**Background**

Workshops that overlay valve bodies, flanges and pipe elbows with nickel alloy need a column and boom welding manipulator with a turntable. The torch must hold a steady path for hours, inside bores that a welder cannot reach. About 20 will be built a year.

**Goals**

- Turn 5,000 kg, centred, at up to 3 rpm. The table face stands no higher than 650 mm.
- Carry 70 kg at the boom's end, of which 20 kg is torch on a fine height axis of at least 250 mm.
- Reach from 1,300 to 2,200 mm from the column's axis, and swing through at least 300 degrees.
- Work with a long bore torch from 100 to 1,100 mm above the table face. A short torch, hanging 400 mm below its mount, must also reach the face.
- Raise at 1.5 m/min and extend at 3 m/min.
- Hold and tilt an 8 inch long-radius elbow (219 mm outside, 12.7 mm wall, 305 mm bend radius), and clad its bore from each mouth to the middle.

**Constraints**

- Ceiling 4.7 m; clear floor circle of 3 m radius; concrete that may be drilled.
- At most 2.6 t without work or welding sources, for one truck crate.
- Supply 400 V three-phase, 16 A; 4.5 kW without the sources.
- The buyer's sources give 280 A arc and 100 A hot wire, water at 4 bar and argon. Wire is 1.2 mm on 300 mm, 15 kg baskets; clamps fit 18 mm T-slots.
- Spatter, heat and ignition pulses are normal. Loss of power must not drop the load, and stop buttons must stop all motion.
- Works cost about 45,000 euros. The maker is a steel fabricator and machine builder. Its press brake folds up to 3.2 m, and 20 a year pays for no casting patterns or moulds.

**Design reasoning**

**What the loads ask**

The worst pose is boom fully out with 70 kg at its end. I allow 80 kg for head and lance, 140 kg for the boom and 70 kg for the carriage, all estimates.

- Tilting moment along the boom: 150 kg × 9.81 × 2.37 m + 140 kg × 9.81 × 1.01 m = 4.9 kN m. Sideways, 150 kg × 9.81 × 0.53 m + 140 kg × 9.81 × 0.28 m adds 1.2 kN m, so the column's foot sees 5.0 kN m.
- Lifted weight: 360 kg × 9.81 = 3.5 kN.
- Table: 49 kN of work, about 53 kN with disc and ring.

**Reaching over the table, then leaving it**

1. **A boom that slides through its carriage.** A fixed boom with a running torch would always stand 2.2 m out, under the crane hook. A portal would put legs round the table. The sliding boom draws the torch in to 1,145 mm from the column axis, short of the disc's near edge at 1,259 mm.

2. **A separate table.** A common base would have to run under a 5 t load and stay flat. Two frames, each levelled, packed and anchored, avoid that.

3. **Swing by hand.** The swing only sets up a job. A four-point ball ring and two clamp levers replace a servo, gearbox and drive, which serves the cost aim. A pin and block stop it at 340 degrees, so cables cannot wind up.

**A column the brake can fold**

4. **Pedestal plus column.** A one-piece column would be about 3.8 m long, too long for the brake. A ribbed 400 mm tube pedestal brings the joint to 1,078 mm, leaving 2,900 mm of column to fold.

5. **250 mm square, 10 mm wall, S235, welded from two folded halves.** Stiffness sets the size. With the carriage at its top the column leans 4.9 kN m × 2.38 m / EI = 0.0006 rad, about 1.5 mm at the torch.

6. **Ball screw lift, hung from the top.** A counterweight of 290 kg would bring the mass to 2.61 t and take room in the column where the cables run. The 32 × 10 screw hangs from two angular contact bearings, so lifting pulls it straight. Standing on its foot, with pinned ends and 2,118 mm free, it would buckle at 24 kN at the most, counting its full 32 mm; the drive peaks at 25 kN.
   - Drive: 750 W servo, 20:1 worm; 3,000 / 20 × 10 mm = 1.5 m/min. It gives 15 kN against 3.5 kN.
   - Holding: the weight turns the screw with 3.5 kN × 10 mm / 2π = 5.6 N m. A 16 N m spring brake sits on the screw itself, so it holds even if the worm gearbox's teeth or key fail. A safety nut backs the ball nut.

7. **Rails in grooves.** The boom's moment pushes the four size 30 blocks sideways: 4.9 kN m / 0.18 m / 2 = 13.6 kN each. Grooved pads hold the rails, and a hardened dowel backs each block, so friction need not.

**A boom with its screw inside**

8. **120 × 140 × 6 mm box.** At the outer block the moment is 4.5 kN m, which gives 39 MPa. Bending droop at the head is about 4 mm.

9. **Rails above and below, screw within.** A rack outside would catch spatter. The nut reaches a 25 × 10 screw through a slot on the column side. A welded backing closes the slot where the nut never comes. The 400 W servo with 10:1 gearbox gives 3 m/min and 3 kN.

10. **Fitted packers.** The boom hangs between two dowelled shelves, and each block's packer is ground to the measured gap. Screws then do not strain the blocks.

**Torch, wire and arc**

11. **Fine slide.** A 200 W servo and 16 × 5 screw give 700 N over 300 mm. Torch, saddle and feeder weigh about 40 kg, or 400 N. An aluminium saddle keeps that down.

12. **Bore lance.** Gas lens, collet and cap of a common torch series lie across a water-cooled copper head, so the barrel stays near the bore's middle. Alumina and phenolic parts insulate the live core. The feeder stands on insulators because the wire is live.

13. **Arc length by voltage.** A small board blocks ignition pulses and passes a tenth of the arc voltage to the controller. The boom follows it in a bore, the slide on a face.

**Turning five tonnes slowly**

14. **960:1.** A 1.5 kW servo, 160:1 gearbox and 23:138 teeth give 3.1 rpm. At a tenth of a turn a minute the motor still runs at 96 rpm. Race friction is about 53 kN × 0.01 × 0.29 m = 150 N m against 2,400 N m.

15. **Low frame.** The right-angle gearbox hangs under the 22 mm top. Two bearers under it, welded to the top and to the upper side rails, lead the load into those rails 300 mm from the legs. With 4 mm walls the rails would see 53 kN / 4 × 0.3 m / 16,700 mm³ = 240 MPa, which is the yield point, and the bearers, 0.25 m from ring to rail, 53 kN / 4 × 0.25 m / 16,700 mm³ = 200 MPa. Both therefore have 8 mm walls: 53 kN / 4 × 0.3 m / 25,600 mm³ = 155 MPa in the rails and 53 kN / 4 × 0.25 m / 25,600 mm³ = 130 MPa in the bearers, with no help from the top. The lower side rails are cut from the same tube, because a thin one welded in above by mistake would look no different.

16. **Current past the balls.** Two 150 A brushes share 280 A, one takes the hot wire's 100 A, and a fourth senses voltage. They come out from below.

17. **Elbow fixture.** The cradle pivots on the elbow's centre line. A self-locking 60:1 worm with handwheel tilts it, and a rotary earth carries current past its bushes.

**Cables and hoses**

Cables run under the deck, up through ring, pedestal and column, then through two drag chains to the head. Dividers part welding from signal cables. Each servo has one hybrid cable.

**Making**

- Frames, column, boom, head: laser-cut, folded or sawn S235, welded and painted. Machined seats carry 3 mm of stock and are faced after stress relief.
- Carriage plate and shelves: cut, ground, drilled, zinc plated.
- Bearing housings and gearbox rings: turned. Nut housings and tail blocks: milled.
- Table disc: flame-cut, ground, slotted. Pinion: hobbed 42CrMo4.
- Covers and cabinet: mostly folded sheet, powder coated.
- Bought: rings, rails, screws, servos, gearboxes, brakes, chains, bellows, torch consumables, electrical units. No part needs a pattern or mould of its own, which suits 20 a year.

**Assembly and service**

1. Build table frame, drive, ring, disc, guard, brushes and fixture.
2. Anchor the base; add ring and pedestal.
3. Fit the column with rails, screw, brake and drive; bolt it on.
4. Add carriage and bellows, then the boom; slide in the packers.
5. Bolt on the head; fit saddle, lance and feeder.
6. Fit cabinet and cables; set limits.

The gear guard comes away in halves for greasing. With its hose unions and terminal off, the lance's core draws out downward.

**Check**

| Target | Verdict |
|---|---|
| 5,000 kg | Drive met; frame met by sum, 155 MPa against 235 MPa at yield; to be tested under load |
| 3 rpm | Met, 3.1 |
| Face under 650 mm | Met, 583 |
| 70 kg, 20 kg | To be tested; bending is met, 39 MPa against 235 MPa at yield, and drive force, 15 kN against 3.5 kN; twist is open |
| Fine axis 250 mm | Met, 300 |
| Reach 1,300 to 2,200 mm | Met, 1,145 to 2,472 |
| Swing 300 degrees | Met, 340 |
| Bore torch 100 to 1,100 mm | Met, to 1,349 |
| Short torch to face | Met; mount comes down to 347 mm |
| 1.5 and 3 m/min | Met, no margin |
| Elbow held, tilted and clad to its middle | To be tested |
| 280 A and 100 A | Hot-wire brush met, 100 A against 150 A; the arc's two carry 140 A each against 150 A only if they share evenly, which must be measured, and a third added if they don't; torch heat to be tested |
| 18 mm T-slots, 300 mm baskets | Met |
| Spatter, heat, ignition pulses | To be tested |
| Ceiling 4.7 m | Met, 4.25 m |
| 3 m circle | Met, 2.57 m |
| 2.6 t | Met by estimate, 2.32 t |
| 16 A, 4.5 kW | To be tested; servos total 2.85 kW |
| Load held, stops | Brakes close without power; stops cut torque on all four drives. To be tested |
| 45,000 euros | Not costed; hand swing, welded plate and bought units serve it, but quotes must show it before release |

Weak spots still open:

- The open slot makes the boom soft in twist, and the head hangs beside it. The twist must be worked out before release, for 150 kg × 9.81 × 0.25 m = 370 N m over 1.2 m of open slot, and then measured on the first boom; if it is too much, the boom needs thicker walls.
- The swing has no encoder, so each return is set by eye. The buyer has yet to be asked whether a scale on the ring would do.
- The lance must be lifted clear before swinging, and the work's sense lead taken down for a wide swing. A warning plate at the clamp levers isn't in the model yet.
- Downward, the lift can lean its whole weight, up to 3.5 kN, on what is beneath before its drive trips, so nobody may stand under the boom as it comes down. That rule is no guard: a pressure-sensitive edge under boom and head, wired to the safety relay, must be added. The hot lance hangs lower and can't carry one, so the lift must come down only while a pendant button is held.

design.py (build123d, millimetres) builds the pieces and their assembly, and ends with product, the parts list, where each made piece names the folder of its shop programs. Its other words: bodies: what moves as one, the first standing still; joins: how the copies of a body hold; joints: a tree, each at 0 in the pose drawn; stops: copies that meet at the end of a range; loops: pins that close a linkage; couples: gears, screws, belts and cables; cables: drawn only; order: each copy with the way it comes from, and how far; show: about six seconds of the product at work; stands: false if it is held, hung or bolted down; mounted: what a wall, door or bench holds; slings: cloth or cord fast to two bodies; carries: the load of its use; yearly: how many are made in a year; spec: the ratings, loads, sizes and flows of such a product; drives: what moves each axis; tools: tool points with their payload; tolerances: datums, sizes and fits that matter, by piece. Part 1 of 6:

FILE: design.py
"""Column and boom manipulator for hot-wire TIG cladding, with its cabinet, 5 t turntable and elbow fixture."""
import math
from functools import cache
from types import SimpleNamespace as Sizes

from build123d import *


# ---------------------------------------------------------------- standards
PITCH = {3: 0.5, 4: 0.7, 5: 0.8, 6: 1, 8: 1.25, 10: 1.5, 12: 1.75, 16: 2, 20: 2.5}  # ISO 261
CLEAR = {3: 3.4, 4: 4.5, 5: 5.5, 6: 6.6, 8: 9, 10: 11, 12: 13.5, 16: 17.5, 20: 22}  # ISO 273
HEAD_D = {3: 5.5, 4: 7, 5: 8.5, 6: 10, 8: 13, 10: 16, 12: 18, 16: 24, 20: 30}  # ISO 4762
SOCKET = {3: 2.5, 4: 3, 5: 4, 6: 5, 8: 6, 10: 8, 12: 10, 16: 14, 20: 17}
SINK_D = {4: 8, 5: 10, 6: 11, 8: 15, 10: 18, 12: 20, 16: 26}  # DIN 974; one mm deeper than the head
KEYS = {10: (3, 1.2), 14: (5, 2), 19: (6, 2.5), 20: (6, 2.5), 22: (6, 2.5), 25: (8, 3), 40: (12, 3)}  # DIN 6885: width, height over the shaft
KEY_PLAY = 0.3  # over a key's back
TUBE_R, WINDOW_R = 6, 10  # corners of the motor cover, and of windows in the large box sections
GRIND = 0.5  # stock that comes off a ground face
FACED = 3  # stock on the seats of a weldment, for its bow (ISO 13920, class E)
LEAD_IN = 0.5
GAP = 0.1  # between the running parts of a bought unit
RAW_BORE_PLAY = 0.5  # for what slides into a tube that is not bored
BOND_PLAY = 0.02  # an h6 dowel in its H7 hole, for the retaining compound
GROOVE_PLAY = 0.15  # beside a rail in its groove; retaining compound fills it
DOWEL_D, DOWEL_L, SMALL_DOWEL_D, SMALL_DOWEL_L = 12, 36, 8, 20  # ISO 2338
INCH = 25.4


def circle_of(d, n, start=0):
    return [(d / 2 * math.cos(a), d / 2 * math.sin(a)) for a in (math.radians(start + 360 * k / n) for k in range(n))]


def corners(a, b, x=0, y=0):
    return [(x + i * a, y + j * b) for i in (-1, 1) for j in (-1, 1)]


def row(pitch, n):
    return [pitch * (k - (n - 1) / 2) for k in range(n)]


# ---------------------------------------------------------------- bought units
# Profile rails and blocks of sizes 30, 25 and 15 (ISO 12090), on welded pads that are then milled straight
# A long rail lies on two lengths of pad
LIFT_RAIL = Sizes(w=28, h=26, m=8, sink=(14, 12), pitch=80, n=30, block=(97, 60), top=45, holes=corners(20, 20), pad=(40, 20), pads=2, shoulder=5)
BOOM_RAIL = Sizes(w=23, h=22, m=6, sink=(11, 9), pitch=60, n=38, block=(84, 48), top=40, holes=corners(17.5, 17.5), pad=(35, 15), pads=2, shoulder=0)
SLIDE_RAIL = Sizes(w=15, h=15, m=4, sink=(7.5, 5.3), pitch=60, n=11, block=(61, 34), top=28, holes=corners(13, 13), pad=(25, 15), pads=1, shoulder=0)
# Ball screws with DIN 69051 nuts and their bearings
LIFT = Sizes(d=32, lead=10, length=2670, nut=(50, 76), flange=(80, 62, 14), circle=65, m=8, journal=25, land=33.6, race=52, width=15,
             end=(20, 195), key=(70, 140), locknut=38, retainer=(78, 6), retainer_holes=circle_of(66, 4, 45), retainer_m=5)
BOOM = Sizes(d=25, lead=10, length=2380, nut=(40, 70), flange=(62, 48, 12), circle=51, m=6, journal=17, land=24.4, race=40, width=12,
             end=(14, 78), key=(52, 74), locknut=28, retainer=(66, 6), retainer_holes=circle_of(54, 4, 45), retainer_m=5)
SLIDE = Sizes(d=16, lead=5, length=595, nut=(28, 40), flange=(48, 40, 10), circle=38, m=5, journal=12, land=18.4, race=32, width=10,
              end=(10, 46), key=(33, 45), locknut=22, retainer=(54, 5), retainer_holes=circle_of(44, 4, 45), retainer_m=4)
LOCKNUT_H, BEARING_FLOOR, GEARBOX_RING_H, PAD_GAP = 9, 10, 26, 1
SHIM_T, PACKER_T = 3, 5  # nominal; each is ground to the gap that is measured at assembly
NIP = 0.3  # the thrust bearings stand this far out of their seat, so that the retainer clamps them
SERVO_200 = Sizes(side=60, length=128, pilot=50, circle=70, m=5, flange=8, shaft=(14, 30))
SERVO_400 = Sizes(side=60, length=155, pilot=50, circle=70, m=5, flange=8, shaft=(14, 30))
SERVO_750 = Sizes(side=80, length=175, pilot=70, circle=90, m=6, flange=10, shaft=(19, 35))
SERVO_1500 = Sizes(side=130, length=230, pilot=110, circle=145, m=8, flange=12, shaft=(22, 55))
PILOT_H = 3
WORM = Sizes(half=72, over=102, depth=103, centres=63, inlet=95, pilot=80, recess=8, holes=corners(56, 36),
             threads=circle_of(95, 8, 22.5))  # size 63
BRAKE = Sizes(d=130, h=50, hub=(60, 4, 38), key=(163, 191), holes=WORM.threads[::2])  # on the lift screw itself
PLANET = Sizes(flange=(84, 10), d=70, length=110, pilot=68, holes=circle_of(96, 4, 45))
ANGLE_BOX = Sizes(flange=(180, 20), d=150, cube=130, drop=220, inlet=110, pilot=130, shaft=40, holes=circle_of(215, 4, 45))
SLEW_RING = Sizes(bore=398, race=500, d=602, fixed=circle_of(434, 12, 15), turning=circle_of(566, 12, 7.5))
TABLE_RING = Sizes(bore=458, race=560, d=662, fixed=circle_of(494, 12, 15), turning=circle_of(626, 12, 15))
RACE_H, RING_H = 70, 80
CHAIN = Sizes(pitch=70, w=100, h=56, inside=76, bar=5, divider=3, lane=20, pin=16, end=97, bend=45, holes=corners(44, 15))
SENSOR, SENSOR_HOLES, SENSOR_PLUG = (18, 36, 12), [(0, -12), (0, 12)], (10, 20)
# Past each end of a range the striker first trips a switch, then meets a buffer on a welded stop
TRIP, OVERRUN, BUFFER_L, STRIKER_D = 2, 12, 25, 20
END_STOP = Sizes(block=(20, 40, 40), buffer=20, m=6, axis=24)
LIFT_END_STOP = Sizes(block=(35, 100, 50), buffer=40, m=8, axis=26.5)
GROMMET_HOLE, SOCKET_HOLE, LOCK_WASHER_T = 32, 20.5, 0.8
EARTH_LUG, WELDING_LUG, HOT_WIRE_LUG = Sizes(d=14, t=1, barrel=7, reach=21), Sizes(d=24, t=4, barrel=19, reach=48), Sizes(d=16, t=2.5, barrel=10, reach=15)
FUSE_HOLDER, FUSE_SCREWS = (50, 16, 22, 5), [(-32, 0), (32, 0)]  # length, width, height and foot

# ---------------------------------------------------------------- base and pedestal
BASE_X, BASE_W = (-450, 1450), 900
BASE_L, BASE_MID = BASE_X[1] - BASE_X[0], sum(BASE_X) / 2
PAD, PAD_Y, PAD_PITCH, PAD_HOLE = (200, 150, 20), 480, 850, (40, -35)
CHANNEL, DECK_T = (80, 45, 6), 12
CHANNEL_Z, DECK_Z = PAD[2] + CHANNEL[0] / 2, PAD[2] + CHANNEL[0] + DECK_T
CROSS_BACKS = [(BASE_X[0], 1), (-265, -1), (265, 1), (700, 1), (1100, 1), (BASE_X[1], -1)]
RING_SEAT, RING_SEAT_Z = (520, 25 - FACED), DECK_Z + 3  # let into the deck, and proud of it to be faced
CABLE_HOLE, LOOM_Z = 50, 55
SIGNAL_DROP, POWER_DROP, CABLE_DROP_D = (560, -200), (640, -90), 90
LOOM_Y = 38  # the welding loom lies so far to one side, the signal loom to the other
LOOM_HOLES = [(0, -LOOM_Y), (0, LOOM_Y)]
MAST, MAST_X, MAST_HOLES = (30, 620), 165, (-25, 25)
SLEW_POSE, SLEW_HALF = 11, 170
STOP_PIN, STOP_L, STOP_W, STOP_H = (35, 50), 45, 25, 50
STOP_R = (STOP_W + STOP_PIN[0]) / 2 / math.sin(math.radians(SLEW_HALF))
CLAMP_BLOCK, CLAMP_R, CLAMP_Z, CLAMP_ANGLES = (30, 60, 85), 335, 65, (28, 70)  # above the grease holes
CLAMP_LEVER, CLAMP_SWING = 140, 90
PEDESTAL_Z, COLUMN_Z = RING_SEAT_Z + RING_H, 1100
LOWER_FLANGE, UPPER_FLANGE, FLANGE_BORE = (600, 25 - FACED), (580, 25 - FACED), 200
PEDESTAL_TUBE = (400, 8)
PEDESTAL_H = COLUMN_Z - 2 * UPPER_FLANGE[1] - PEDESTAL_Z - LOWER_FLANGE[1]
RIBS, RIB_T, RIB_W = 8, 15, 48
COLUMN_BOLTS, COLUMN_DOWELS = circle_of(530, 12, 7.5), circle_of(530, 2, 22.5)

# ---------------------------------------------------------------- column and carriage
COLUMN, COLUMN_WALL = 250, 10
COLUMN_SEAM = 60  # column and boom are each welded from two folded halves
COLUMN_TOP, CAP_T = 4000, 25 - FACED
WINDOW, WINDOW_Z = (156, 68), 2766
LIFT_RAIL_X, LIFT_RAIL_Z, LIFT_SCREW_Y = 85, 2570, 158
LIFT_RANGE = (-1200, 700)
LIFT_HOUSING = Sizes(d=160, h=36, spigot=60, chamber=WORM.pilot, m=10, holes=circle_of(120, 4), top_m=8, top=WORM.holes)
LIFT_NUT_BLOCK, LIFT_NUT_SCREWS, LIFT_TAIL_W, LIFT_TAIL_SCREWS = (100, 60), corners(38, 15), 108, (-40, 40)
CAP_EYES = [(-112, -60), (112, -60)]
BOOM_Y, BOOM_Z, BOOM_TUBE = 280, 2780, (120, 140, 6)
CARRIAGE_Y = COLUMN / 2 + LIFT_RAIL.pad[1] + LIFT_RAIL.top
CARRIAGE_W, CARRIAGE_T, SHELF_W = 380, 25 - 2 * GRIND, 110 - 2 * GRIND
BOOM_PAD_Z = BOOM_TUBE[1] / 2 + BOOM_RAIL.pad[1]
SHELF_Z = BOOM_PAD_Z + BOOM_RAIL.top + PACKER_T
CARRIAGE_HALF = SHELF_Z + CARRIAGE_T
LIFT_BLOCKS, BOOM_BLOCK_X = corners(LIFT_RAIL_X, 90), 140
SHELF_SCREWS, SHELF_DOWELS = (-170, -135, -100, -20, 20, 100, 135, 170), (-55, 55)
LIFT_STRIKER, LIFT_SENSOR_Y = (COLUMN / 2 + LIFT_END_STOP.axis, 76, 130), 80  # x, z, length
LIFT_STRIKER_BAR, LIFT_STRIKER_SCREWS = (25, 90), (-32, 32)
BOOM_STRIKER, BOOM_SENSOR_Y = (0, BOOM_TUBE[1] / 2 + END_STOP.axis, 38), -38
BELLOWS = Sizes(half=109, back=126, front=193, fold=17, cloth=1.2)
LOWER_FOLDS, UPPER_FOLDS = 57, 65  # each draws out to 2450, against the 2280 that the lift asks
FRAME_T, FRAME_SCREWS = 3, [(x, CARRIAGE_Y + 16) for x in (-80, 80)]
POST, POST_R, POST_SCREWS = (40, 60, 6), 9, row(80, 3)
DUCT_X, DUCT_Y, DUCT_TOP, DUCT = -195, (-10, 460), 445, (116, 70, 3)
POST_X, POST_TOP = DUCT_X + DUCT[0] / 2 - DUCT[2] - POST[0] / 2, DUCT_TOP - DUCT[1] + 12
DUCT_FLOOR_Y, DUCT_FLOOR_LIP, DUCT_FLOOR_SCREWS = 195, 16, (220, 435)
LIFT_CHAIN_Y, LIFT_CHAIN_R, LIFT_LINKS, CHAIN_SHELF_Z, CHAIN_SHELF_T = 40, 135, 28, 2660, 8
BOOM_CHAIN_Y, BOOM_CHAIN_R, BOOM_LINKS = 340, 94, 18

# ---------------------------------------------------------------- boom; x from the column's axis, y and z from its own
BOOM_X, BOOM_RANGE = (-1620, 900), (-650, 750)
BOOM_RAIL_X, SLOT_X, SLOT_W = -290, (-1420, 870), 54
BACKING_X, BACKING_Z, BACKING_DEEP, BACKING_T = (-1430, -690), (-52, 34), 24, 3  # shuts the section where the nut never comes
CONDUIT, CONDUIT_X = (20, 16, 660), (-1150, -390, 270)  # for the limit switches' leads
BOOM_EARTH_AT = (-1380, -42)
END_PLATE_T, MOTOR_COVER_L, MOTOR_COVER_T, COVER_LAP = 25 - FACED, 350, 2, 16
COVER_SCREWS = (-35, 35)
BOOM_HOUSING = Sizes(d=110, h=30, spigot=66, chamber=PLANET.pilot, m=8, holes=circle_of(88, 4), top_m=6, top=PLANET.holes)
BOOM_NUT_X, BOOM_NUT_BLOCK, BOOM_NUT_SCREWS, BOOM_TAIL_W, BOOM_TAIL_SCREWS = 160, (50, 60), corners(14, 14), 50, (-15, 15)
TRAY_X, TRAY_Z, TRAY = (-1580, 1350), 180, (120, 40, 3)
WEB_X, WEB_Z, WEB_T, WEB_HOLE, WEB_PITCH = (-1535, 865), 20, 4, 34, 80
WEB_SCREWS, WEB_SLOT = [(x, 42 - TRAY_Z) for x in row(420, 6)], 9  # slots take up the welded boom's shrinkage
WEB_AT = Pos(sum(WEB_X) / 2, BOOM_TUBE[0] / 2, TRAY_Z)
TRAY_Y, TRAY_HOLE, ANCHOR_T = BOOM_CHAIN_Y - BOOM_Y, (-560, 28), 6
BOOM_CHAIN_Z = TRAY_Z + TRAY[2] + 2 + CHAIN.h / 2
ANCHOR_X, STOP_CLAMP_X = -360, -960
CLEVIS_T, CLEVIS_TAIL, CLEVIS_HOLE = 12, 200, (-1675, 28, 66)

# ---------------------------------------------------------------- head; from the middle of its mounting face
HEAD_X, HEAD_Y, HEAD_W, HEAD_DEEP, HEAD_Z, HEAD_T = -1720, 95, 230, 110, (-430, 525), 8
HEAD_IN = HEAD_W / 2 - HEAD_T
COVER_Y, COVER_T, BULGE_TOP, BULGE_KINKS = 22, 1.5, 90, (-175, -225)
UPPER_COVER_SCREWS, LOWER_COVER_SCREWS = (120, 495), (-400, -260)
FACE_X, HEAD_WINDOW = (-95, 100), (24, 70, 80)  # window: middle, width, height
HEAD_BOLTS, HEAD_DOWELS = corners(50, 42, x=HEAD_WINDOW[0]), [(-60, 0), (80, 0)]
BED_Y, SLIDE_SCREW_Y, SLIDE_SHOULDER, SLIDE_MOTOR_Z = 65, 86, 275, 355  # the servo lifts out under the head's top
SLIDE_RAIL_X, SLIDE_RAIL_Z, SLIDE_RANGE = 70, -80, (-250, 50)
SLIDE_BLOCKS, SLIDE_NUT_BLOCK, SLIDE_NUT_SCREWS = corners(SLIDE_RAIL_X, 110), (56, 40), corners(22, 12)
SLIDE_SUPPORT_SCREWS, MOTOR_BRACKET_SCREWS, MOTOR_BRACKET, MOTOR_BRACKET_T = (-26, 26), (-43, 43), (52, 32), 15
SADDLE_Y, SADDLE, SADDLE_Z = BED_Y + SLIDE_RAIL.pad[1] + SLIDE_RAIL.top, (200, 15), (-400, 195)
SADDLE_FACE = SADDLE_Y + SADDLE[1]
SLIDE_STRIKER = (40, 40, SADDLE_Y - BED_Y - SENSOR[2] - 2)
BOX_X, BOX_Z, BOX_DEEP, BOX_T, BOX_END_T = (-95, 70), (-25, 380), 212, 2, 4
BOX_SCREWS, BOX_INLET, FEEDER_INLET = corners(45, 80, y=90), (75, 40), (75, 100)
SPOOL, SPOOL_SET, SPOOL_CORE, WOUND_D = (300, 100), 30, 180, 250
FEEDER_AT, FEEDER_SCREWS, WIRE_X = (HEAD_DEEP + SPOOL_SET + SPOOL[1] / 2 - SADDLE_FACE, 235), corners(45, 70), -30  # under the spool's middle
FEEDER_INSULATOR = (20, 25)
COUPLERS, BOX_SOCKET_AT, BOX_FUSE_AT = [(-62, y) for y in (70, 98, 126)], (-52, 165), (20, 165)
DOOR_GRIPS, FEEDER_DOOR_SCREWS = [(150, 85), (150, 290)], (30, 182)
SPOOL_AT, SPOOL_BRACKET_T, SPINDLE_SCREWS, BRACKET_SCREWS = (70, 600), 12, circle_of(50, 3, 90), (-25, 25)
LANCE_AT, LANCE_TOP, LANCE_TURN = (-45, 155), -160, 180  # the electrode points along the boom
LANCE, HOLDER, BARREL, BARREL_WALL = (32, 28, 1090), (40, 32.2, 365), (40, 345), 2
HOLDER_DROP, LANCE_LAP, COLLAR_D = 5, 15, 45
LANCE_CLAMP, LANCE_CLAMP_Z, LANCE_CLAMP_SCREWS, BUSH_D = (90, 40), (-200, -370), [(-35, -10), (35, -10)], 48
CORE_R, CORE_TUBE, CONDUCTOR_D = 8, (6, 4), 8
CORE_HOLES = circle_of(2 * CORE_R, 4)  # argon, water in, conductor, water out
TORCH_Z = -LANCE[2] + LANCE_LAP - BARREL[1]
TORCH_L, TORCH_PLUG, CORE_LAP, NOZZLE_DROP = 34, (30, 20), 10, 18
INSULATOR_T, LINER = 10, (27, 25)  # head and cores are live; the steel round them is not
CAP_PLUG_L, LINER_ROOM = 12, 15  # the liner stands on the head, and grows toward the cap when hot
LINER_TOP = -CAP_PLUG_L - LINER_ROOM
LANCE_SPRING = Sizes(d=34, wire=3.5, coils=3, fitted=26, free=38)  # draws the head on its insulator, hot or cold
TERMINAL, TERMINAL_Z, TERMINAL_SCREW = (65, 40, 20), INSULATOR_T + LANCE_SPRING.fitted, (-32, 0)
CONDUCTOR_TOP, WATER_TOP, ARGON_TOP = TERMINAL_Z + TERMINAL[2] + 2, 80, 112  # staggered, so that the unions pass each other

# ---------------------------------------------------------------- cabinet; from the middle of its lower front edge
CABINET_AT, CABINET, CABINET_T, CABINET_END_T, RETURN = (850, -380), (800, 400, 1100), 1.5, 3, 15
PLINTH, PLINTH_SCREWS, PLINTH_HOLE = (790, 200, 50, 3), (-340, 340), 30
ROOF_EYES, TOWER_AT, TOWER_SCREWS = corners(365, 165, y=200), (-135, 45), circle_of(40, 3)
DOOR_DEEP, DOOR_GAP, HINGE_D, HINGE_Z = 20, 2, 14, (150, 950)
SEAL_SET, SEAL_W, DOOR_STUD_AT = 4, 10, (320, 120)
PLINTH_COVER, PLINTH_COVER_SCREWS, PLINTH_BUSH_AT = (184, 25), (40, 160), (0, 50)  # height and flange
LOCK_AT, LOCK_SCREWS = (-358, 580), (-40, -140)
ISOLATOR_AT, ISOLATOR_SCREWS = (190, 860), corners(24, 24)
VENT_AT, VENT, VENT_SCREWS = (195, 240), 150, corners(67, 67)
COOLER_AT, COOLER, COOLER_SCREWS = (180, 480), (190, 320, 550), corners(140, 250)
STOP_AT, STOP_SCREWS, PENDANT_AT = (-150, 960), [(0, -25), (0, 25)], (-250, 720)  # on the back
PANEL, PANEL_Y, PANEL_SCREWS, PANEL_BOSS_D = (700, 860, 5), 370, corners(325, 400, y=480), 20
DRIVES_AT, DRIVE, DRIVE_SCREWS = [(x, 740) for x in row(110, 4)], (70, 180, 170), (-93, 93)
DRIVE_CONTROLS = {"24 V": 150, "torque off": 170}  # twin sockets on each drive's top, so far from the panel
DIN_Z, DIN_L, DIN_SCREWS = (480, 240), 600, (-290, 290)
BOARD_AT, BOARD, BOARD_SCREWS, STANDOFF = (275, 760), (130, 160, 2), corners(60, 75), (4.2, 25)  # 20 of air under the ignition pulses
BOARD_TERMINALS = {"work": (-30, -1), "torch": (30, -1), "earth": (0, -1), "24 V": (-30, 1), "output": (30, 1)}  # x, and lower or upper edge
EARTH_STUD = [(250, 300)]  # in the cabinet's floor and, below it, in the deck

# ---------------------------------------------------------------- turntable and fixture
TABLE_AT, TABLE_TURN, FIXTURE_TURN = (-1855, 125), 2, -47
TABLE, TABLE_TOP_T, TOP_OVER, TOP_CORNER = (1140, 920, 423), 25 - FACED, 15, 50
LEG, TABLE_RAIL, FOOT_T, LOW_RAIL_Z, RAIL_SET = (80, 5), (40, 80, 4), 15, 65, 10
FOOT_JACK, FOOT_ANCHOR, FOOT_TAB_W = (52, 52), (80, 80), 56  # on a tab that points inward
LEGS = corners((TABLE[0] - LEG[0]) / 2, (TABLE[1] - LEG[0]) / 2)
TABLE_DECK, BEARER_X, BEARER_WALL = TABLE[2] + TABLE_TOP_T, 190, 8  # the wall of bearers and side rails, which carry the work
MESH_Z = (LOW_RAIL_Z + TABLE[2] - TABLE_RAIL[1] / 2) / 2
MESH_H = TABLE[2] - 1.5 * TABLE_RAIL[1] - LOW_RAIL_Z
MESH_T, MESH_HOLE, MESH_PITCH, MESH_SET, MESH_STRIP, MESH_SCREWS = 1.5, 9, (18, 16), 20, (25, 6), (-90, 90)
MODULE, RING_TEETH, PINION_TEETH, TOOTH_W, BACKLASH = 5, 138, 23, 60, 0.3
PINION_X = MODULE * (RING_TEETH + PINION_TEETH) / 2
SPACER, DISC = (680, 570, 20 - 2 * GRIND), (1200, 40 - 2 * GRIND)
GUARD, GUARD_X = (836, RING_H + SPACER[2] - 4, 3), MODULE * PINION_TEETH / 2  # round ring and pinion, to 4 under the disc
GUARD_LUG, GUARD_ANGLES, GUARD_SCREW_Z, GUARD_SPLIT = (20, 50), (55, 125), 35, 1  # two halves
RACE_DOWELS, DISC_DOWELS, FIXTURE_DOWELS = circle_of(494, 2, 90), circle_of(626, 2, 30), circle_of(340, 2)
GREASE_NIPPLES, GREASE_ANGLES, GREASE_Z = [(495, 350), (495, 315)], (0, 180), 40  # piped to the fixed race
DISC_Z = TABLE_DECK + RING_H + SPACER[2]
T_SLOT, T_SLOT_FROM = (18, 18, 30, 12), 230  # DIN 650, 18 mm: throat and its depth, undercut and its height
DISC_EYES, DISC_BORE = circle_of(1140, 4, 68), 50
CONTACT_RING, CONTACT_SCREWS = (220, 80, 10), circle_of(110, 4)
BRUSH, BRUSHES, BRUSH_SCREWS = (25, 36), circle_of(170, 6, 90)[:4], circle_of(54, 2)  # two for the arc, one for the hot wire, one senses
BRUSH_HOLDER = Sizes(d=38, top=84, floor=22, flange=(72, 10), lead=18)
WIDE_WASHER = (18, 6.4, 1.6)  # ISO 7093, M6
FIXTURE_BASE, FIXTURE_SCREWS = (420, 510, 25), [(x, y) for x in (-170, 170) for y in (-110, 110)]
UPRIGHT, UPRIGHT_SCREWS, UPRIGHT_HOLES, PIVOT_Z = (210, 540, 20), (-70, 0, 70), (128, 243), 485
TILT_POSE, CHEEK_Y, CHEEK_T, CRADLE_BACK = 23, 234.5, 15, -135
TRUNNION_D, TILT_SHAFT_D, TILT_BUSH = 35, 25, (45, 55, 5)  # bush to DIN 1850
ROTARY_EARTH = Sizes(flange=(132, 92, 10), d=70, length=60, hub=32, stud=20, flats=27, slot=(60, 20, 11))  # on the idle trunnion
DISC_LUG_AT = (0, 480)
ELBOW, VEE_ANGLE, VEE_T = (219, 12.7, 305), 23, 12  # ASME B16.9, 8 inch long radius
BRIDGE_X, BRIDGE, POST_D, JACK_NUT_AF, JACK_NUT_H = 150, (50, 380, 90), 30, 50, 40
POST_Y = (ELBOW[0] + POST_D + 1) / 2  # the posts guide the elbow's middle, so that it cannot lie rolled in the vees

# ---------------------------------------------------------------- features
CUT = Mode.SUBTRACT
UP, DOWN = (Align.CENTER, Align.CENTER, Align.MIN), (Align.CENTER, Align.CENTER, Align.MAX)
FACING = {"+Z": Rot(0, 0, 0), "-Z": Rot(180, 0, 0), "+X": Rot(0, 90, 0), "-X": Rot(0, -90, 0), "+Y": Rot(-90, 0, 0), "-Y": Rot(90, 0, 0)}


def on(way, level, points=((0, 0),)):
    """Seats on the face that looks that way at that level; points give the other two coordinates."""
    k = "XYZ".index(way[1])
    return [Pos(*p[:k], level, *p[k:]) * FACING[way] for p in points]


def within(frames, seats):
    return [f * s for f in (frames if isinstance(frames, list) else [frames]) for s in seats]


def sunk(seats, depth):
    return within(seats, [Pos(0, 0, -depth)])


def block(x0, x1, y0, y1, z0, z1, mode=Mode.ADD):
    with Locations(((x0 + x1) / 2, (y0 + y1) / 2, (z0 + z1) / 2)):
        Box(abs(x1 - x0), abs(y1 - y0), abs(z1 - z0), mode=mode)


def boss(seats, d, h):
    with Locations(*seats):
        Cylinder(d / 2, h, align=UP)


def drill(seats, d, depth):
    with Locations(*seats):
        Cylinder(d / 2, depth, align=DOWN, mode=CUT)


def tap(seats, m, depth):
    """A blind thread; its core hole goes three pitches deeper."""
    drill(seats, round(m - PITCH[m], 1), depth + 3 * PITCH[m])
    drill(seats, m, depth)


def counterbore(seats, m, through):
    drill(seats, CLEAR[m], through)
    drill(seats, SINK_D[m], m + 1)


def turned(*steps, mode=Mode.ADD):
    """Revolves corners (diameter, z) about Z; a third number chamfers that corner."""
    spots, outline = [Vector(s[0] / 2, s[1]) for s in steps], []
    for k, (spot, step) in enumerate(zip(spots, steps)):
        beside = (spots[k - 1], spots[(k + 1) % len(spots)])
        outline += [spot + (b - spot).normalized() * step[2] for b in beside] if len(step) > 2 else [spot]
    with BuildSketch(Plane.XZ) as half:
        Polygon(*outline, align=None)
    revolve(half.sketch, Axis.Z, mode=mode)


def sleeve(d, bore, z0, z1, lead=LEAD_IN):
    turned((bore, z0, lead), (d, z0, lead), (d, z1, lead), (bore, z1, lead))


def key(d, z0, z1, mode=Mode.ADD):
    """A parallel key on the +X side of a shaft along Z or, cut, the hub's keyway."""
    w, over = KEYS[d]
    block(0, d / 2 + over + (KEY_PLAY if mode == CUT else 0), -w / 2, w / 2, z0, z1, mode)


def key_height(d):
    return min(KEYS[d][0], 7)


def loose_key(d, z0, z1, mode=Mode.ADD):
    """A round-ended key as it lies in its shaft or, cut, its seat."""
    w, over = KEYS[d]
    with BuildSketch(Plane.YZ.offset(d / 2 + over)) as outline:
        with Locations((0, (z0 + z1) / 2)):
            SlotOverall(z1 - z0, w, rotation=90)
    extrude(outline.sketch, amount=-key_height(d), mode=mode)


def folded(plane, t, *points, bend=1.5):
    """Section of sheet that lies left of the line through the points; bend is the inner radius in thicknesses."""
    line = [Vector(*p) for p in points]
    ways = [(b - a).normalized() for a, b in zip(line, line[1:])]
    lefts = [Vector(-w.Y, w.X) for w in (ways[0], *ways, ways[-1])]
    other = [p + (a + b) * (t / (1 + a.dot(b))) for p, a, b in zip(line, lefts, lefts[1:])]
    with BuildSketch(plane) as section:
        Polygon(*line, *other[::-1], align=None)
        for k in range(1, len(line) - 1):
            outer, inner = (line[k], other[k]) if ways[k - 1].cross(ways[k]).Z > 0 else (other[k], line[k])
            for corner, radius in ((inner, bend * t), (outer, bend * t + t)):
                fillet(section.vertices().sort_by_distance(corner)[0], radius)
    return section.sketch


def box_section(plane, w, h, wall, r):
    with BuildSketch(plane) as section:
        RectangleRounded(w, h, r)
        RectangleRounded(w - 2 * wall, h - 2 * wall, r - wall, mode=CUT)
    return section.sketch


def annulus(d, bore, t):
    Cylinder(d / 2, t, align=UP)
    Cylinder(bore / 2, t, align=UP, mode=CUT)


def gear_outline(teeth, backlash=0):
    """Involute teeth of 20 degrees, the first on +X."""
    r, slope = MODULE * teeth / 2, math.radians(20)
    base, root, tip = r * math.cos(slope), r - 1.25 * MODULE, r + MODULE

    def spot(radius, k, side, flare=0):
        a = math.acos(min(base / radius, 1))
        half = (math.pi * MODULE / 2 - backlash) / (2 * r) + math.tan(slope) - slope - math.tan(a) + a + flare / radius
        return Vector(radius, 0).rotate(Axis.Z, math.degrees(2 * math.pi * k / teeth + side * half))

    start, flare = max(base, root), 0.28 * MODULE * (base > root)
    flank, edges = [start + (tip - start) * f for f in (0, 0.12, 0.35, 0.65, 1)], []
    for k in range(teeth):
        for side in (-1, 1):
            edges += [Edge.make_three_point_arc(*(spot(f, k, side) for f in part)) for part in ((flank[:3], flank[2:]) if base > root else (flank[::2],))]
            if base > root:  # the hob's root fillet
                foot = [spot(root + up * MODULE, k, side, share * flare) for up, share in ((0, 1), (0.12, 0.45), (0.35, 0.14))]
                edges += [Edge.make_three_point_arc(*foot), Edge.make_line(foot[2], spot(base, k, side))]
        edges += [Edge.make_three_point_arc(spot(tip, k, -1), spot(tip, k, 0), spot(tip, k, 1)), Edge.make_line(spot(root, k, 1, flare), spot(root, k + 1, -1, flare))]
    return Face(Wire.combine(edges)[0])


# ---------------------------------------------------------------- standard parts
def hex_socket(z, across, depth):
    with BuildSketch(Plane.XY.offset(z)) as socket:
        RegularPolygon(across / 2, 6, major_radius=False)
    extrude(socket.sketch, amount=-depth, mode=CUT)


@cache
def make_cap_screw(m, length):
    with BuildPart() as p:
        Cylinder(HEAD_D[m] / 2, m, align=UP)
        Cylinder(m / 2, length, align=DOWN)
        hex_socket(m, SOCKET[m], 0.55 * m)
    return p.part


@cache
def make_button_screw(m, length):
    with BuildPart() as p:
        turned((0, -length), (m, -length), (m, 0), (1.9 * m, 0), (1.72 * m, 0.22 * m), (0.76 * m, 0.55 * m), (0, 0.55 * m))
        hex_socket(0.55 * m, SOCKET[m - 1], 0.35 * m)
    return p.part


@cache
def make_set_screw(m, length):
    with BuildPart() as p:
        turned((0, -length), (m, -length, 0.12 * m), (m, 0), (0, 0))
        hex_socket(0, m / 2, 0.4 * length)
    return p.part


def make_key(d, z0, z1):
    with BuildPart() as p:
        loose_key(d, z0, z1)
    return p.part


@cache
def make_nut(m, across, h):
    with BuildPart() as p:
        with BuildSketch():
            RegularPolygon(across / 2, 6, major_radius=False)
            Circle(m / 2, mode=CUT)
        extrude(amount=h)
    return p.part


@cache
def make_dowel(d, length):
    with BuildPart() as p:
        turned((0, 0), (d, 0, d / 10), (d, length, d / 10), (0, length))
    return p.part


@cache
def make_eye_bolt(m, outside, inside, length):
    """DIN 580; the M16's shank is shortened to its plate."""
    with BuildPart() as p:
        turned((0, -length), (m, -length), (m, 0), (inside, 0), (inside, m / 4), (m, 0.7 * m), (0, 0.7 * m))
        with Locations(Pos(0, 0, outside / 2 + 2) * Rot(90, 0, 0)):
            Torus((outside + inside) / 4, (outside - inside) / 4)
    return p.part


@cache
def make_limit_switch():
    w, length, h = SENSOR
    with BuildPart() as p:
        Box(w, length, h, align=UP)
        boss(on("-Z", 0), *SENSOR_PLUG)  # keyed M8 plug
        drill(on("+Z", h, SENSOR_HOLES), CLEAR[4], h)
        drill(on("+Z", h, SENSOR_HOLES), SINK_D[4], 4)
    return p.part


def make_buffer(stop):
    with BuildPart() as p:
        turned((0, -2 * stop.m), (stop.m, -2 * stop.m), (stop.m, 0), (stop.buffer, 0), (stop.buffer, BUFFER_L, 1), (0, BUFFER_L))
    return p.part


def end_stop(stop):
    """Stands on z = 0, with its buffer toward -Y."""
    w, length, h = stop.block
    with BuildPart() as p:
        block(-w / 2, w / 2, 0, length, 0, h)
        tap(on("-Y", 0, [(0, stop.axis)]), stop.m, 2 * stop.m + 2)
    return p.part


def make_end_stop():
    return end_stop(END_STOP)


def make_lift_end_stop():
    return end_stop(LIFT_END_STOP)


def make_grommet(hole, inside):
    d = hole + 0.4
    with BuildPart() as p:
        turned((inside, -12, 2), (d, -12, 1), (d, 0), (hole + 8, 0), (hole + 8, 3, 1), (inside, 3, 2))
    return p.part


def make_panel_socket():
    """Its body insulates the contacts from the wall, whose outside is z = 0."""
    with BuildPart() as p:
        turned((0, -30), (14, -30), (14, -18), (20, -18), (20, 0), (31, 0), (31, 14, 2), (14.5, 14), (14.5, 4), (0, 4))
    return p.part


def make_lug(lug):
    """A crimped ring lug for M8; its barrel points to -X."""
    with BuildPart() as p:
        with BuildSketch():
            Circle(lug.d / 2)
            Rectangle(lug.reach, lug.barrel - 1, align=(Align.MAX, Align.CENTER))
        extrude(amount=lug.t)
        with BuildSketch(Plane.YZ.offset(-lug.reach)):
            with Locations((0, (lug.barrel + lug.t) / 2)):
                Circle(lug.barrel / 2)
        extrude(amount=lug.reach - lug.d + 2)
        drill(on("+Z", lug.t), 8.4, lug.t)
    return p.part


def make_hot_wire_lug():
    """Angled; its barrel stands up on -X."""
    lug = HOT_WIRE_LUG
    with BuildPart() as p:
        annulus(lug.d, 8.4, lug.t)
        block(-lug.reach, -5, 1 - lug.barrel / 2, lug.barrel / 2 - 1, 0, lug.t)
        boss(on("+Z", 0, [(-lug.reach, 0)]), lug.barrel, 22)
    return p.part


def make_gland(m, across, h, cable):
    """EN 62444; the wall's outside is z = 0."""
    with BuildPart() as p:
        with BuildSketch():
            RegularPolygon(across / 2, 6, major_radius=False)
        extrude(amount=3.5)
        turned((0, -8), (m, -8), (m, 0), (m - 0.8, 0), (m - 0.8, 5.5), (across + 2.2, 5.5), (across + 2.2, h, 3), (0, h))
        drill(on("+Z", h), cable, h + 8)
    return p.part


def make_fuse_holder():
    length, w, h, foot = FUSE_HOLDER
    with BuildPart() as p:
        Box(length + 26, w, foot, align=UP)
        Box(length, w, h, align=UP)
        drill(on("+Z", foot, FUSE_SCREWS), CLEAR[4], foot)
    return p.part


def make_weld_stud():
    """ISO 13918, M8 x 16."""
    with BuildPart() as p:
        turned((0, 0), (8, 0), (8, 16, LEAD_IN), (0, 16))
    return p.part


def make_grease_nipple():
    """DIN 71412 A."""
    with BuildPart() as p:
        with BuildSketch():
            RegularPolygon(4.5, 6, major_radius=False)
        extrude(amount=3)
        turned((0, -6), (8, -6), (8, 0), (5, 0), (5, 6), (6.5, 7), (5, 10), (0, 10))
        drill(on("+Z", 10), 2, 16)
    return p.part


def make_grease_union():
    with BuildPart() as p:
        turned((3, -6), (8, -6), (8, 0), (12, 0), (12, 18, 1), (6, 18), (6, 4), (3, 4))
    return p.part


def coil_spring(spring):
    with BuildPart() as p:
        annulus(spring.d, spring.d - 2 * spring.wire, spring.fitted)
    return p.part


def make_lock_washer():
    with BuildPart() as p:
        annulus(15, 8.4, LOCK_WASHER_T)
    return p.part


def make_wide_washer():
    with BuildPart() as p:
        annulus(*WIDE_WASHER)
    return p.part


def striker(length):
    with BuildPart() as p:
        Cylinder(STRIKER_D / 2, length, align=UP)
        tap(on("-Z", 0), 8, 17)
    return p.part


def make_lift_striker():
    with BuildPart() as p:
        Box(*LIFT_STRIKER_BAR, LIFT_STRIKER[2], align=UP)
        tap(on("-Z", 0, [(0, y) for y in LIFT_STRIKER_SCREWS]), 12, 22)
    return p.part


def make_boom_striker():
    return striker(BOOM_STRIKER[2])


def make_slide_striker():
    return striker(SLIDE_STRIKER[2])


# ---------------------------------------------------------------- guides
def rail_holes(rail):
    return [(x, 0) for x in row(rail.pitch, rail.n)]


def rail_section(rail, grow=0):
    w, h = rail.w / 2 + grow, rail.h
    side = [(w, 0), (w, 0.3 * h), (w - 0.15 * h, 0.45 * h), (w - 0.15 * h, 0.6 * h), (w, 0.75 * h), (w, h + grow)]
    with BuildSketch(Plane.YZ) as section:
        Polygon(*side, *[(-y, z) for y, z in side[::-1]], align=None)
    return section.sketch


def make_rail(rail):
    with BuildPart() as p:
        extrude(rail_section(rail), amount=rail.pitch * rail.n / 2, both=True)
        drill(on("+Z", rail.h, rail_holes(rail)), CLEAR[rail.m], rail.h)
        drill(on("+Z", rail.h, rail_holes(rail)), *rail.sink)
    return p.part


def make_rail_block(rail):
    length, w = rail.block
    with BuildPart() as p:
        block(-0.36 * length, 0.36 * length, -w / 2, w / 2, rail.h / 4, rail.top)
        block(-length / 2, length / 2, 0.5 - w / 2, w / 2 - 0.5, rail.h / 4, rail.top - 1)  # end caps and wipers
        extrude(rail_section(rail, GAP / 2), amount=length, both=True, mode=CUT)
        drill(on("+Z", rail.top, rail.holes), rail.m, 1.5 * rail.m)
    return p.part


def rail_pad(rail):
    holes, (w, t) = row(rail.pitch, rail.n // rail.pads), rail.pad
    length = rail.pitch * len(holes) - PAD_GAP
    with BuildPart() as p:
        block(-length / 2, length / 2, -w / 2, w / 2, -t, rail.shoulder)
        if rail.shoulder:  # the groove takes the side load both ways
            Box(length, rail.w + GROOVE_PLAY, rail.shoulder, align=UP, mode=CUT)
        drill(on("+Z", 0, [(x, 0) for x in holes]), rail.m, t)
    return p.part


def make_lift_rail_pad():
    return rail_pad(LIFT_RAIL)


def make_boom_rail_pad():
    return rail_pad(BOOM_RAIL)


def make_slide_rail_pad():
    return rail_pad(SLIDE_RAIL)


# ---------------------------------------------------------------- screw drives; z = 0 is the shoulder at the motor's end
def nut_holes(screw):
    return [p for p in circle_of(screw.circle, 8) if abs(p[0]) > 1]


def tail_thick(screw):
    return screw.width + 10


def make_ball_screw(screw, *more_keys):
    tail, neck = -screw.length - screw.width, 2 * screw.width + LOCKNUT_H + 2
    with BuildPart() as p:
        turned((0, tail), (screw.journal, tail, LEAD_IN), (screw.journal, -screw.length), (screw.d, -screw.length, 1), (screw.d, 0, 1), (screw.journal, 0),
               (screw.journal, neck, LEAD_IN), (screw.end[0], neck), (*screw.end, LEAD_IN), (0, screw.end[1]))
        for seat in (screw.key, *more_keys):
            loose_key(screw.end[0], *seat, CUT)
    return p.part


def make_ball_nut(screw, safety_nut=0):
    d, flats, t = screw.flange
    with BuildPart() as p:
        with BuildSketch():
            Circle(d / 2)
            Rectangle(d, flats, mode=Mode.INTERSECT)
        extrude(amount=-t)
        turned((0, 0), (screw.nut[0] - GAP, 0), (screw.nut[0] - GAP, screw.nut[1], 1), (0, screw.nut[1]))
        if safety_nut:
            boss(on("-Z", -t), screw.nut[0] - 4, safety_nut)
        drill(on("+Z", screw.nut[1]), screw.d + GAP, screw.nut[1] + t + safety_nut)
        drill(on("+Z", 0, nut_holes(screw)), CLEAR[screw.m], t)
    return p.part


def ball_row(screw, d):
    w = screw.width
    return (d, 0), (d, w / 4), (d + w / 2, w / 2), (d, 3 * w / 4), (d, w)


def make_inner_ring(screw):
    with BuildPart() as p:
        turned((screw.journal, screw.width), (screw.journal, 0), *ball_row(screw, screw.land))
    return p.part


def make_outer_ring(screw):
    with BuildPart() as p:
        turned((screw.race, 0, 0.3), (screw.race, screw.width, 0.3), *ball_row(screw, screw.land + GAP)[::-1])
    return p.part


def make_locknut(screw):
    """Slotted, with its own locking screw"""
    with BuildPart() as p:
        turned((screw.journal, 0), (screw.land - 1, 0), (screw.locknut, 2), (screw.locknut, LOCKNUT_H), (screw.journal, LOCKNUT_H))
        with PolarLocations(screw.locknut / 2, 4):
            Box(4, 4, LOCKNUT_H, align=UP, mode=CUT)
    return p.part


def retainer(screw):
    d, t = screw.retainer
    with BuildPart() as p:
        annulus(d, screw.race - 6, t)
        drill(on("+Z", t, screw.retainer_holes), CLEAR[screw.retainer_m], t)
    return p.part


def make_lift_retainer():
    return retainer(LIFT)


def make_boom_retainer():
    return retainer(BOOM)


def make_slide_retainer():
    return retainer(SLIDE)


def bearing_housing(screw, case):
    """Holds the two angular contact bearings. It ends below the locknut, which a hook spanner so reaches all round."""
    ledge, neck, pilot = BEARING_FLOOR + 2 * screw.width - NIP, screw.race - 8, case.chamber - GAP
    with BuildPart() as p:
        turned((neck, -8, LEAD_IN), (case.spigot - GAP, -8, 1), (case.spigot - GAP, 0), (case.d, 0, 1), (case.d, case.h, 1), (pilot, case.h),
               (pilot, ledge, LEAD_IN), (screw.race, ledge, LEAD_IN), (screw.race, BEARING_FLOOR), (neck, BEARING_FLOOR))
        counterbore(on("+Z", case.h, case.holes), case.m, case.h)
        tap(on("+Z", case.h, case.top), case.top_m, 2.5 * case.top_m + 1)
        tap(on("+Z", ledge, screw.retainer_holes), screw.retainer_m, 12)
    return p.part


def make_lift_bearing_housing():
    return bearing_housing(LIFT, LIFT_HOUSING)


def make_boom_bearing_housing():
    return bearing_housing(BOOM, BOOM_HOUSING)


def gearbox_ring(case):
    """Goes over the tightened locknut, and centres the gearbox on the bearing housing."""
    with BuildPart() as p:
        sleeve(case.d, case.chamber, 0, GEARBOX_RING_H)
        drill(on("+Z", GEARBOX_RING_H, case.top), CLEAR[case.top_m], GEARBOX_RING_H)
    return p.part


def make_lift_gearbox_ring():
    return gearbox_ring(LIFT_HOUSING)


def make_boom_gearbox_ring():
    return gearbox_ring(BOOM_HOUSING)


def bore(d, z0, z1):
    """A bore along Z with a lead-in at its mouth, z1."""
    back = math.copysign(LEAD_IN, z1 - z0)
    turned((0, z0), (d, z0), (d, z1 - back), (d + 2 * LEAD_IN, z1), (0, z1), mode=CUT)


def nut_seat(screw, length):
    bore(screw.nut[0], length / 2, -length / 2)
    tap(on("-Z", -length / 2, nut_holes(screw)), screw.m, 2 * screw.m + 2)


def tail_seat(screw):
    """The floating bearing has one millimetre to grow into."""
    bore(screw.race, -screw.width - 1, 0)
    drill(on("+Z", 0), screw.race - 8, tail_thick(screw))


def make_lift_nut_housing():
    w, h = LIFT_NUT_BLOCK
    face = CARRIAGE_Y - LIFT_SCREW_Y
    with BuildPart() as p:
        block(-w / 2, w / 2, -LIFT.flange[1] / 2, face, -h / 2, h / 2)
        nut_seat(LIFT, h)
        tap(on("+Y", face, LIFT_NUT_SCREWS), 10, 19)
    return p.part


def make_boom_nut_housing():
    w, h = BOOM_NUT_BLOCK
    face = CARRIAGE_Y + CARRIAGE_T - BOOM_Y
    with BuildPart() as p:
        block(face, BOOM.flange[0] / 2 + 2, -w / 2, w / 2, -h / 2, h / 2)
        nut_seat(BOOM, h)
        tap(on("-X", face, BOOM_NUT_SCREWS), 8, 17)
    return p.part


def make_slide_nut_housing():
    w, h = SLIDE_NUT_BLOCK
    face = SADDLE_Y - SLIDE_SCREW_Y
    with BuildPart() as p:
        block(-w / 2, w / 2, -SLIDE.flange[1] / 2, face, -h / 2, h / 2)
        nut_seat(SLIDE, h)
        tap(on("+Y", face, SLIDE_NUT_SCREWS), 5, 13)
    return p.part


def make_lift_tail_block():
    foot, top, t = COLUMN / 2 + SHIM_T - LIFT_SCREW_Y, 32, tail_thick(LIFT)
    with BuildPart() as p:
        block(-LIFT_TAIL_W / 2, LIFT_TAIL_W / 2, foot, top, -t, 0)
        tail_seat(LIFT)
        counterbore(on("+Y", top, [(x, -t / 2) for x in LIFT_TAIL_SCREWS]), 10, top - foot)
    return p.part


def make_boom_tail_block():
    foot, t = BOOM_TUBE[0] / 2 - BOOM_TUBE[2] - SHIM_T, tail_thick(BOOM)
    with BuildPart() as p:
        block(-28, foot, -BOOM_TAIL_W / 2, BOOM_TAIL_W / 2, -t, 0)
        tail_seat(BOOM)
        tap(on("+X", foot, [(y, -t / 2) for y in BOOM_TAIL_SCREWS]), 8, 17)
    return p.part


def shim(length, w, t, holes, m):
    with BuildPart() as p:
        Box(length, w, t, align=UP)
        drill(on("+Z", t, holes), CLEAR[m], t)
    return p.part


def make_lift_tail_shim():
    return shim(LIFT_TAIL_W, tail_thick(LIFT), SHIM_T, [(x, 0) for x in LIFT_TAIL_SCREWS], 10)


def make_boom_tail_shim():
    return shim(tail_thick(BOOM), BOOM_TAIL_W, SHIM_T, [(0, y) for y in BOOM_TAIL_SCREWS], 8)


def make_slide_tail_block():
    foot, t = BED_Y - SLIDE_SCREW_Y, tail_thick(SLIDE)
    with BuildPart() as p:
        block(-33, 33, foot, 20, -t, 0)
        tail_seat(SLIDE)
        tap(on("-Y", foot, [(x, -t / 2) for x in SLIDE_SUPPORT_SCREWS]), 6, 14)
    return p.part


def make_slide_bearing_block():
    foot, top = BED_Y - SLIDE_SCREW_Y, 2 * SLIDE.width - NIP
    with BuildPart() as p:
        block(-33, 33, foot, 29, -BEARING_FLOOR, top)
        bore(SLIDE.race, 0, top)
        drill(on("+Z", 0), SLIDE.race - 8, BEARING_FLOOR)
        tap(on("+Z", top, SLIDE.retainer_holes), SLIDE.retainer_m, 9)
        tap(on("-Y", foot, [(x, 0) for x in SLIDE_SUPPORT_SCREWS]), 6, 14)
    return p.part


def make_slide_motor_bracket():
    foot, t, (wide, half) = BED_Y - SLIDE_SCREW_Y, MOTOR_BRACKET_T, MOTOR_BRACKET
    with BuildPart() as p:
        with BuildSketch() as outline:
            Polygon((-wide, half), (-wide, foot), (-half, foot), (-half, -half), (half, -half), (half, foot), (wide, foot), (wide, half), align=None)
            fillet([v for v in outline.vertices() if abs(v.X) == half and v.Y == foot], 3.5)
        extrude(amount=-t)
        bore(SERVO_200.pilot, -t, 0)
        drill(on("+Z", 0, servo_holes(SERVO_200)), SERVO_200.m, t)
        tap(on("-Y", foot, [(x, -t / 2) for x in MOTOR_BRACKET_SCREWS]), 6, 14)
    return p.part


COUPLING_SEATS = on("-X", -15, [(0, 39), (0, 61)])


def make_coupling():
    """Between the slide's screw and its servo; z as for the screw."""
    low, mid, top = SLIDE.key[0] - 1, SLIDE_MOTOR_Z - SLIDE_SHOULDER - SERVO_200.shaft[1], 68
    with BuildPart() as p:
        turned((0, low), (30, low), (30, low + 12), (26, low + 12), (26, top - 12), (30, top - 12), (30, top), (0, top))
        for d, z0, z1 in ((SLIDE.end[0], low, SLIDE.end[1]), (SERVO_200.shaft[0], mid, top)):
            drill(on("+Z", z1), d, z1 - z0)
            key(d, z0, z1, CUT)
        drill(COUPLING_SEATS, 4, 12)
    return p.part


# ---------------------------------------------------------------- servos and gearboxes
def servo_holes(servo):
    return circle_of(servo.circle, 4, 45)


def servo_plug(servo):
    return on("+Y", servo.side / 2, [(0, 16 - servo.length)])[0]


def make_servo(servo):
    """Case with stator, brake and encoder; the shaft points to +Z from the flange's face."""
    half, back = servo.side / 2, 32 - servo.length
    with BuildPart() as p:
        with BuildSketch():
            RectangleRounded(servo.side, servo.side, 4)
        extrude(amount=back)
        with Locations(*on("+Z", -servo.flange, corners(half, half))):  # ways for the screws
            notch = servo.side - servo.circle / math.sqrt(2) + HEAD_D[servo.m] + 2
            Box(notch, notch, servo.length, align=DOWN, mode=CUT)
        boss(on("-Z", back), servo.side - 24, 32)  # encoder
        boss(sunk([servo_plug(servo)], 16), 20, 16)  # keyed socket for power, brake and encoder
        boss(on("+Z", 0), servo.pilot - GAP / 2, PILOT_H)
        drill(on("+Z", 0, servo_holes(servo)), CLEAR[servo.m], servo.flange)
        drill(on("+Z", PILOT_H), servo.shaft[0] + GAP, servo.length - 12)
        drill(on("+Z", -15), half + 1, servo.length / 2)
    return p.part


def make_servo_rotor(servo):
    d, length = servo.shaft
    with BuildPart() as p:
        turned((0, 16 - servo.length), (d, 16 - servo.length), (d, length, LEAD_IN), (0, length))
        boss(on("-Z", -15 - GAP), servo.side / 2, servo.length / 2 - 2 * GAP)
        key(d, 14, length - 2)
    return p.part


def servo_seat(face, servo, depth):
    """A gearbox's input face: pilot, threads and the room of its input shaft."""
    drill([face], servo.pilot, PILOT_H + 1)
    drill(within(face, on("+Z", 0, servo_holes(servo))), servo.m, 2 * servo.m)
    drill([face], servo.shaft[0] + 9 + GAP, depth + GAP)
    drill(sunk([face], 10 - GAP), servo.shaft[0] + 21 + GAP, 8 + 2 * GAP)


def make_input_shaft(servo, depth):
    """A gearbox's hollow input shaft with its worm, sun or bevel pinion; z as for its servo."""
    d, length = servo.shaft
    with BuildPart() as p:
        boss(on("+Z", 6), d + 9, depth - 6)
        boss(on("+Z", 10), d + 21, 8)  # its bearing
        drill(on("-Z", 0), d, length + 1)
        key(d, 0, length + 1, CUT)
    return p.part


WORM_INLET = Pos(WORM.inlet, WORM.centres, WORM.depth / 2) * FACING["+X"]
WORM_L, SUN_L, BEVEL_L = 150, 55, 80
ANGLE_INLET = Pos(-ANGLE_BOX.inlet, 0, -ANGLE_BOX.drop) * FACING["-X"]

def make_worm_case(servo=None):
    """The output is Z; the case stands on z = 0."""
    half, top, floor = WORM.half, WORM.depth, WORM.depth - WORM.recess
    with BuildPart() as p:
        block(-half, half, -half, WORM.over, 0, top)
        fillet(p.edges().filter_by(Axis.Z), 6)
        with BuildSketch(Plane.XY.offset(top)):  # cast pockets between rim, ribs and boss
            RectangleRounded(2 * half - 14, 2 * half - 14, 8)
            Circle(55, mode=CUT)
            for turn in (45, -45):
                Rectangle(3 * half, 5, rotation=turn, mode=CUT)
            with Locations((0, half + 12)):
                RectangleRounded(2 * half - 14, 22, 4)
        extrude(amount=-WORM.recess, mode=CUT)
        for side in on("-X", -half, [(0, top / 2)]) + on("-Y", -half, [(0, top / 2)]) + on("+Y", WORM.over, [(0, top / 2)]):  # between the feet
            with BuildSketch(Plane(side.position, (0, 0, 1), Plane(side).z_dir)):
                RectangleRounded(top - 36, 2 * half - 40, 6)
            extrude(amount=-WORM.recess, mode=CUT)
        drill(on("+Z", top, WORM.threads), 8, 12)
        drill(on("+Z", top), 62, 4)
        boss(on("-Z", 0), WORM.pilot - GAP / 2, PILOT_H) if servo else None
        drill(on("+Z", floor, WORM.holes), CLEAR[8], floor)
        drill(on("+Z", top), 40 + GAP, top + PILOT_H)
        drill(on("+Z", top / 2 + 15 + GAP), 100, 30 + 2 * GAP)
        if servo:
            with Locations(WORM_INLET):
                Box(servo.side, servo.side, WORM.inlet - half, align=DOWN)
            servo_seat(WORM_INLET, servo, WORM_L)
        else:
            boss(sunk([WORM_INLET], WORM.inlet - half), 72, WORM.inlet - half)
            drill([WORM_INLET], 28 + GAP, WORM_L + GAP)
    return p.part


def make_worm_wheel(shaft):
    with BuildPart() as p:
        Cylinder(20, WORM.depth, align=UP)
        boss(on("+Z", WORM.depth / 2 - 15), 97, 30)
        boss(on("+Z", WORM.depth - 3), 61, 3)  # seal cover
        drill(on("+Z", WORM.depth), shaft, WORM.depth)
        key(shaft, 0, WORM.depth, CUT)
    return p.part


def make_brake_body():
    """Magnet, springs and armature; it stands on the worm gearbox."""
    d, low, high = BRAKE.hub
    with BuildPart() as p:
        turned((30, 0), (BRAKE.d, 0), (BRAKE.d, BRAKE.h, 2), (30, BRAKE.h), (30, high + GAP), (d + 2 * GAP, high + GAP), (d + 2 * GAP, low - GAP), (30, low - GAP))
        drill(on("+Z", BRAKE.h, BRAKE.holes), CLEAR[8], BRAKE.h)
    return p.part


def make_brake_rotor():
    d, low, high = BRAKE.hub
    with BuildPart() as p:
        sleeve(d, LIFT.end[0], low, high)
        key(LIFT.end[0], low, high, CUT)
    return p.part


def make_hand_worm():
    with BuildPart() as p:
        turned((0, -WORM_L), (28, -WORM_L), (28, 25), (20, 25), (20, 70, LEAD_IN), (0, 70))
        key(20, 32, 62)
        drill(on("+Z", 70), 8, 18)
    return p.part


def make_handwheel():
    with BuildPart() as p:
        turned((20, 25), (44, 25, 2), (44, 70), (104, 72), (104, 66), (124, 66, 4), (124, 86, 4), (104, 86), (104, 80), (9, 80), (9, 70), (20, 70))
        key(20, 25, 70, CUT)
        drill(on("+Z", 80, circle_of(74, 4, 45)), 26, 12)
        boss(on("+Z", 80, [(0, 45)]), 22, 72)
    return p.part


def make_planetary_case():
    side, t = PLANET.flange
    with BuildPart() as p:
        Box(side, side, t, align=UP)
        Cylinder(PLANET.d / 2, PLANET.length - 15, align=UP)
        with Locations((0, 0, PLANET.length)):
            Box(SERVO_400.side, SERVO_400.side, 15, align=DOWN)
        boss(on("-Z", 0), PLANET.pilot - GAP / 2, PILOT_H)
        drill(on("+Z", t, PLANET.holes), CLEAR[6], t)
        servo_seat(Pos(0, 0, PLANET.length), SERVO_400, SUN_L)
        drill(on("-Z", -PILOT_H), 40 + GAP, PLANET.length - SUN_L + PILOT_H)
        drill(on("-Z", 36 - GAP), 56 + GAP, 15 + 2 * GAP)
    return p.part


def make_planet_carrier():
    with BuildPart() as p:
        Cylinder(20, PLANET.length - SUN_L - GAP, align=UP)
        boss(on("+Z", 36), 56, 15)  # the planets
        drill(on("-Z", 0), BOOM.end[0], 34)
        key(BOOM.end[0], 0, 34, CUT)
    return p.part
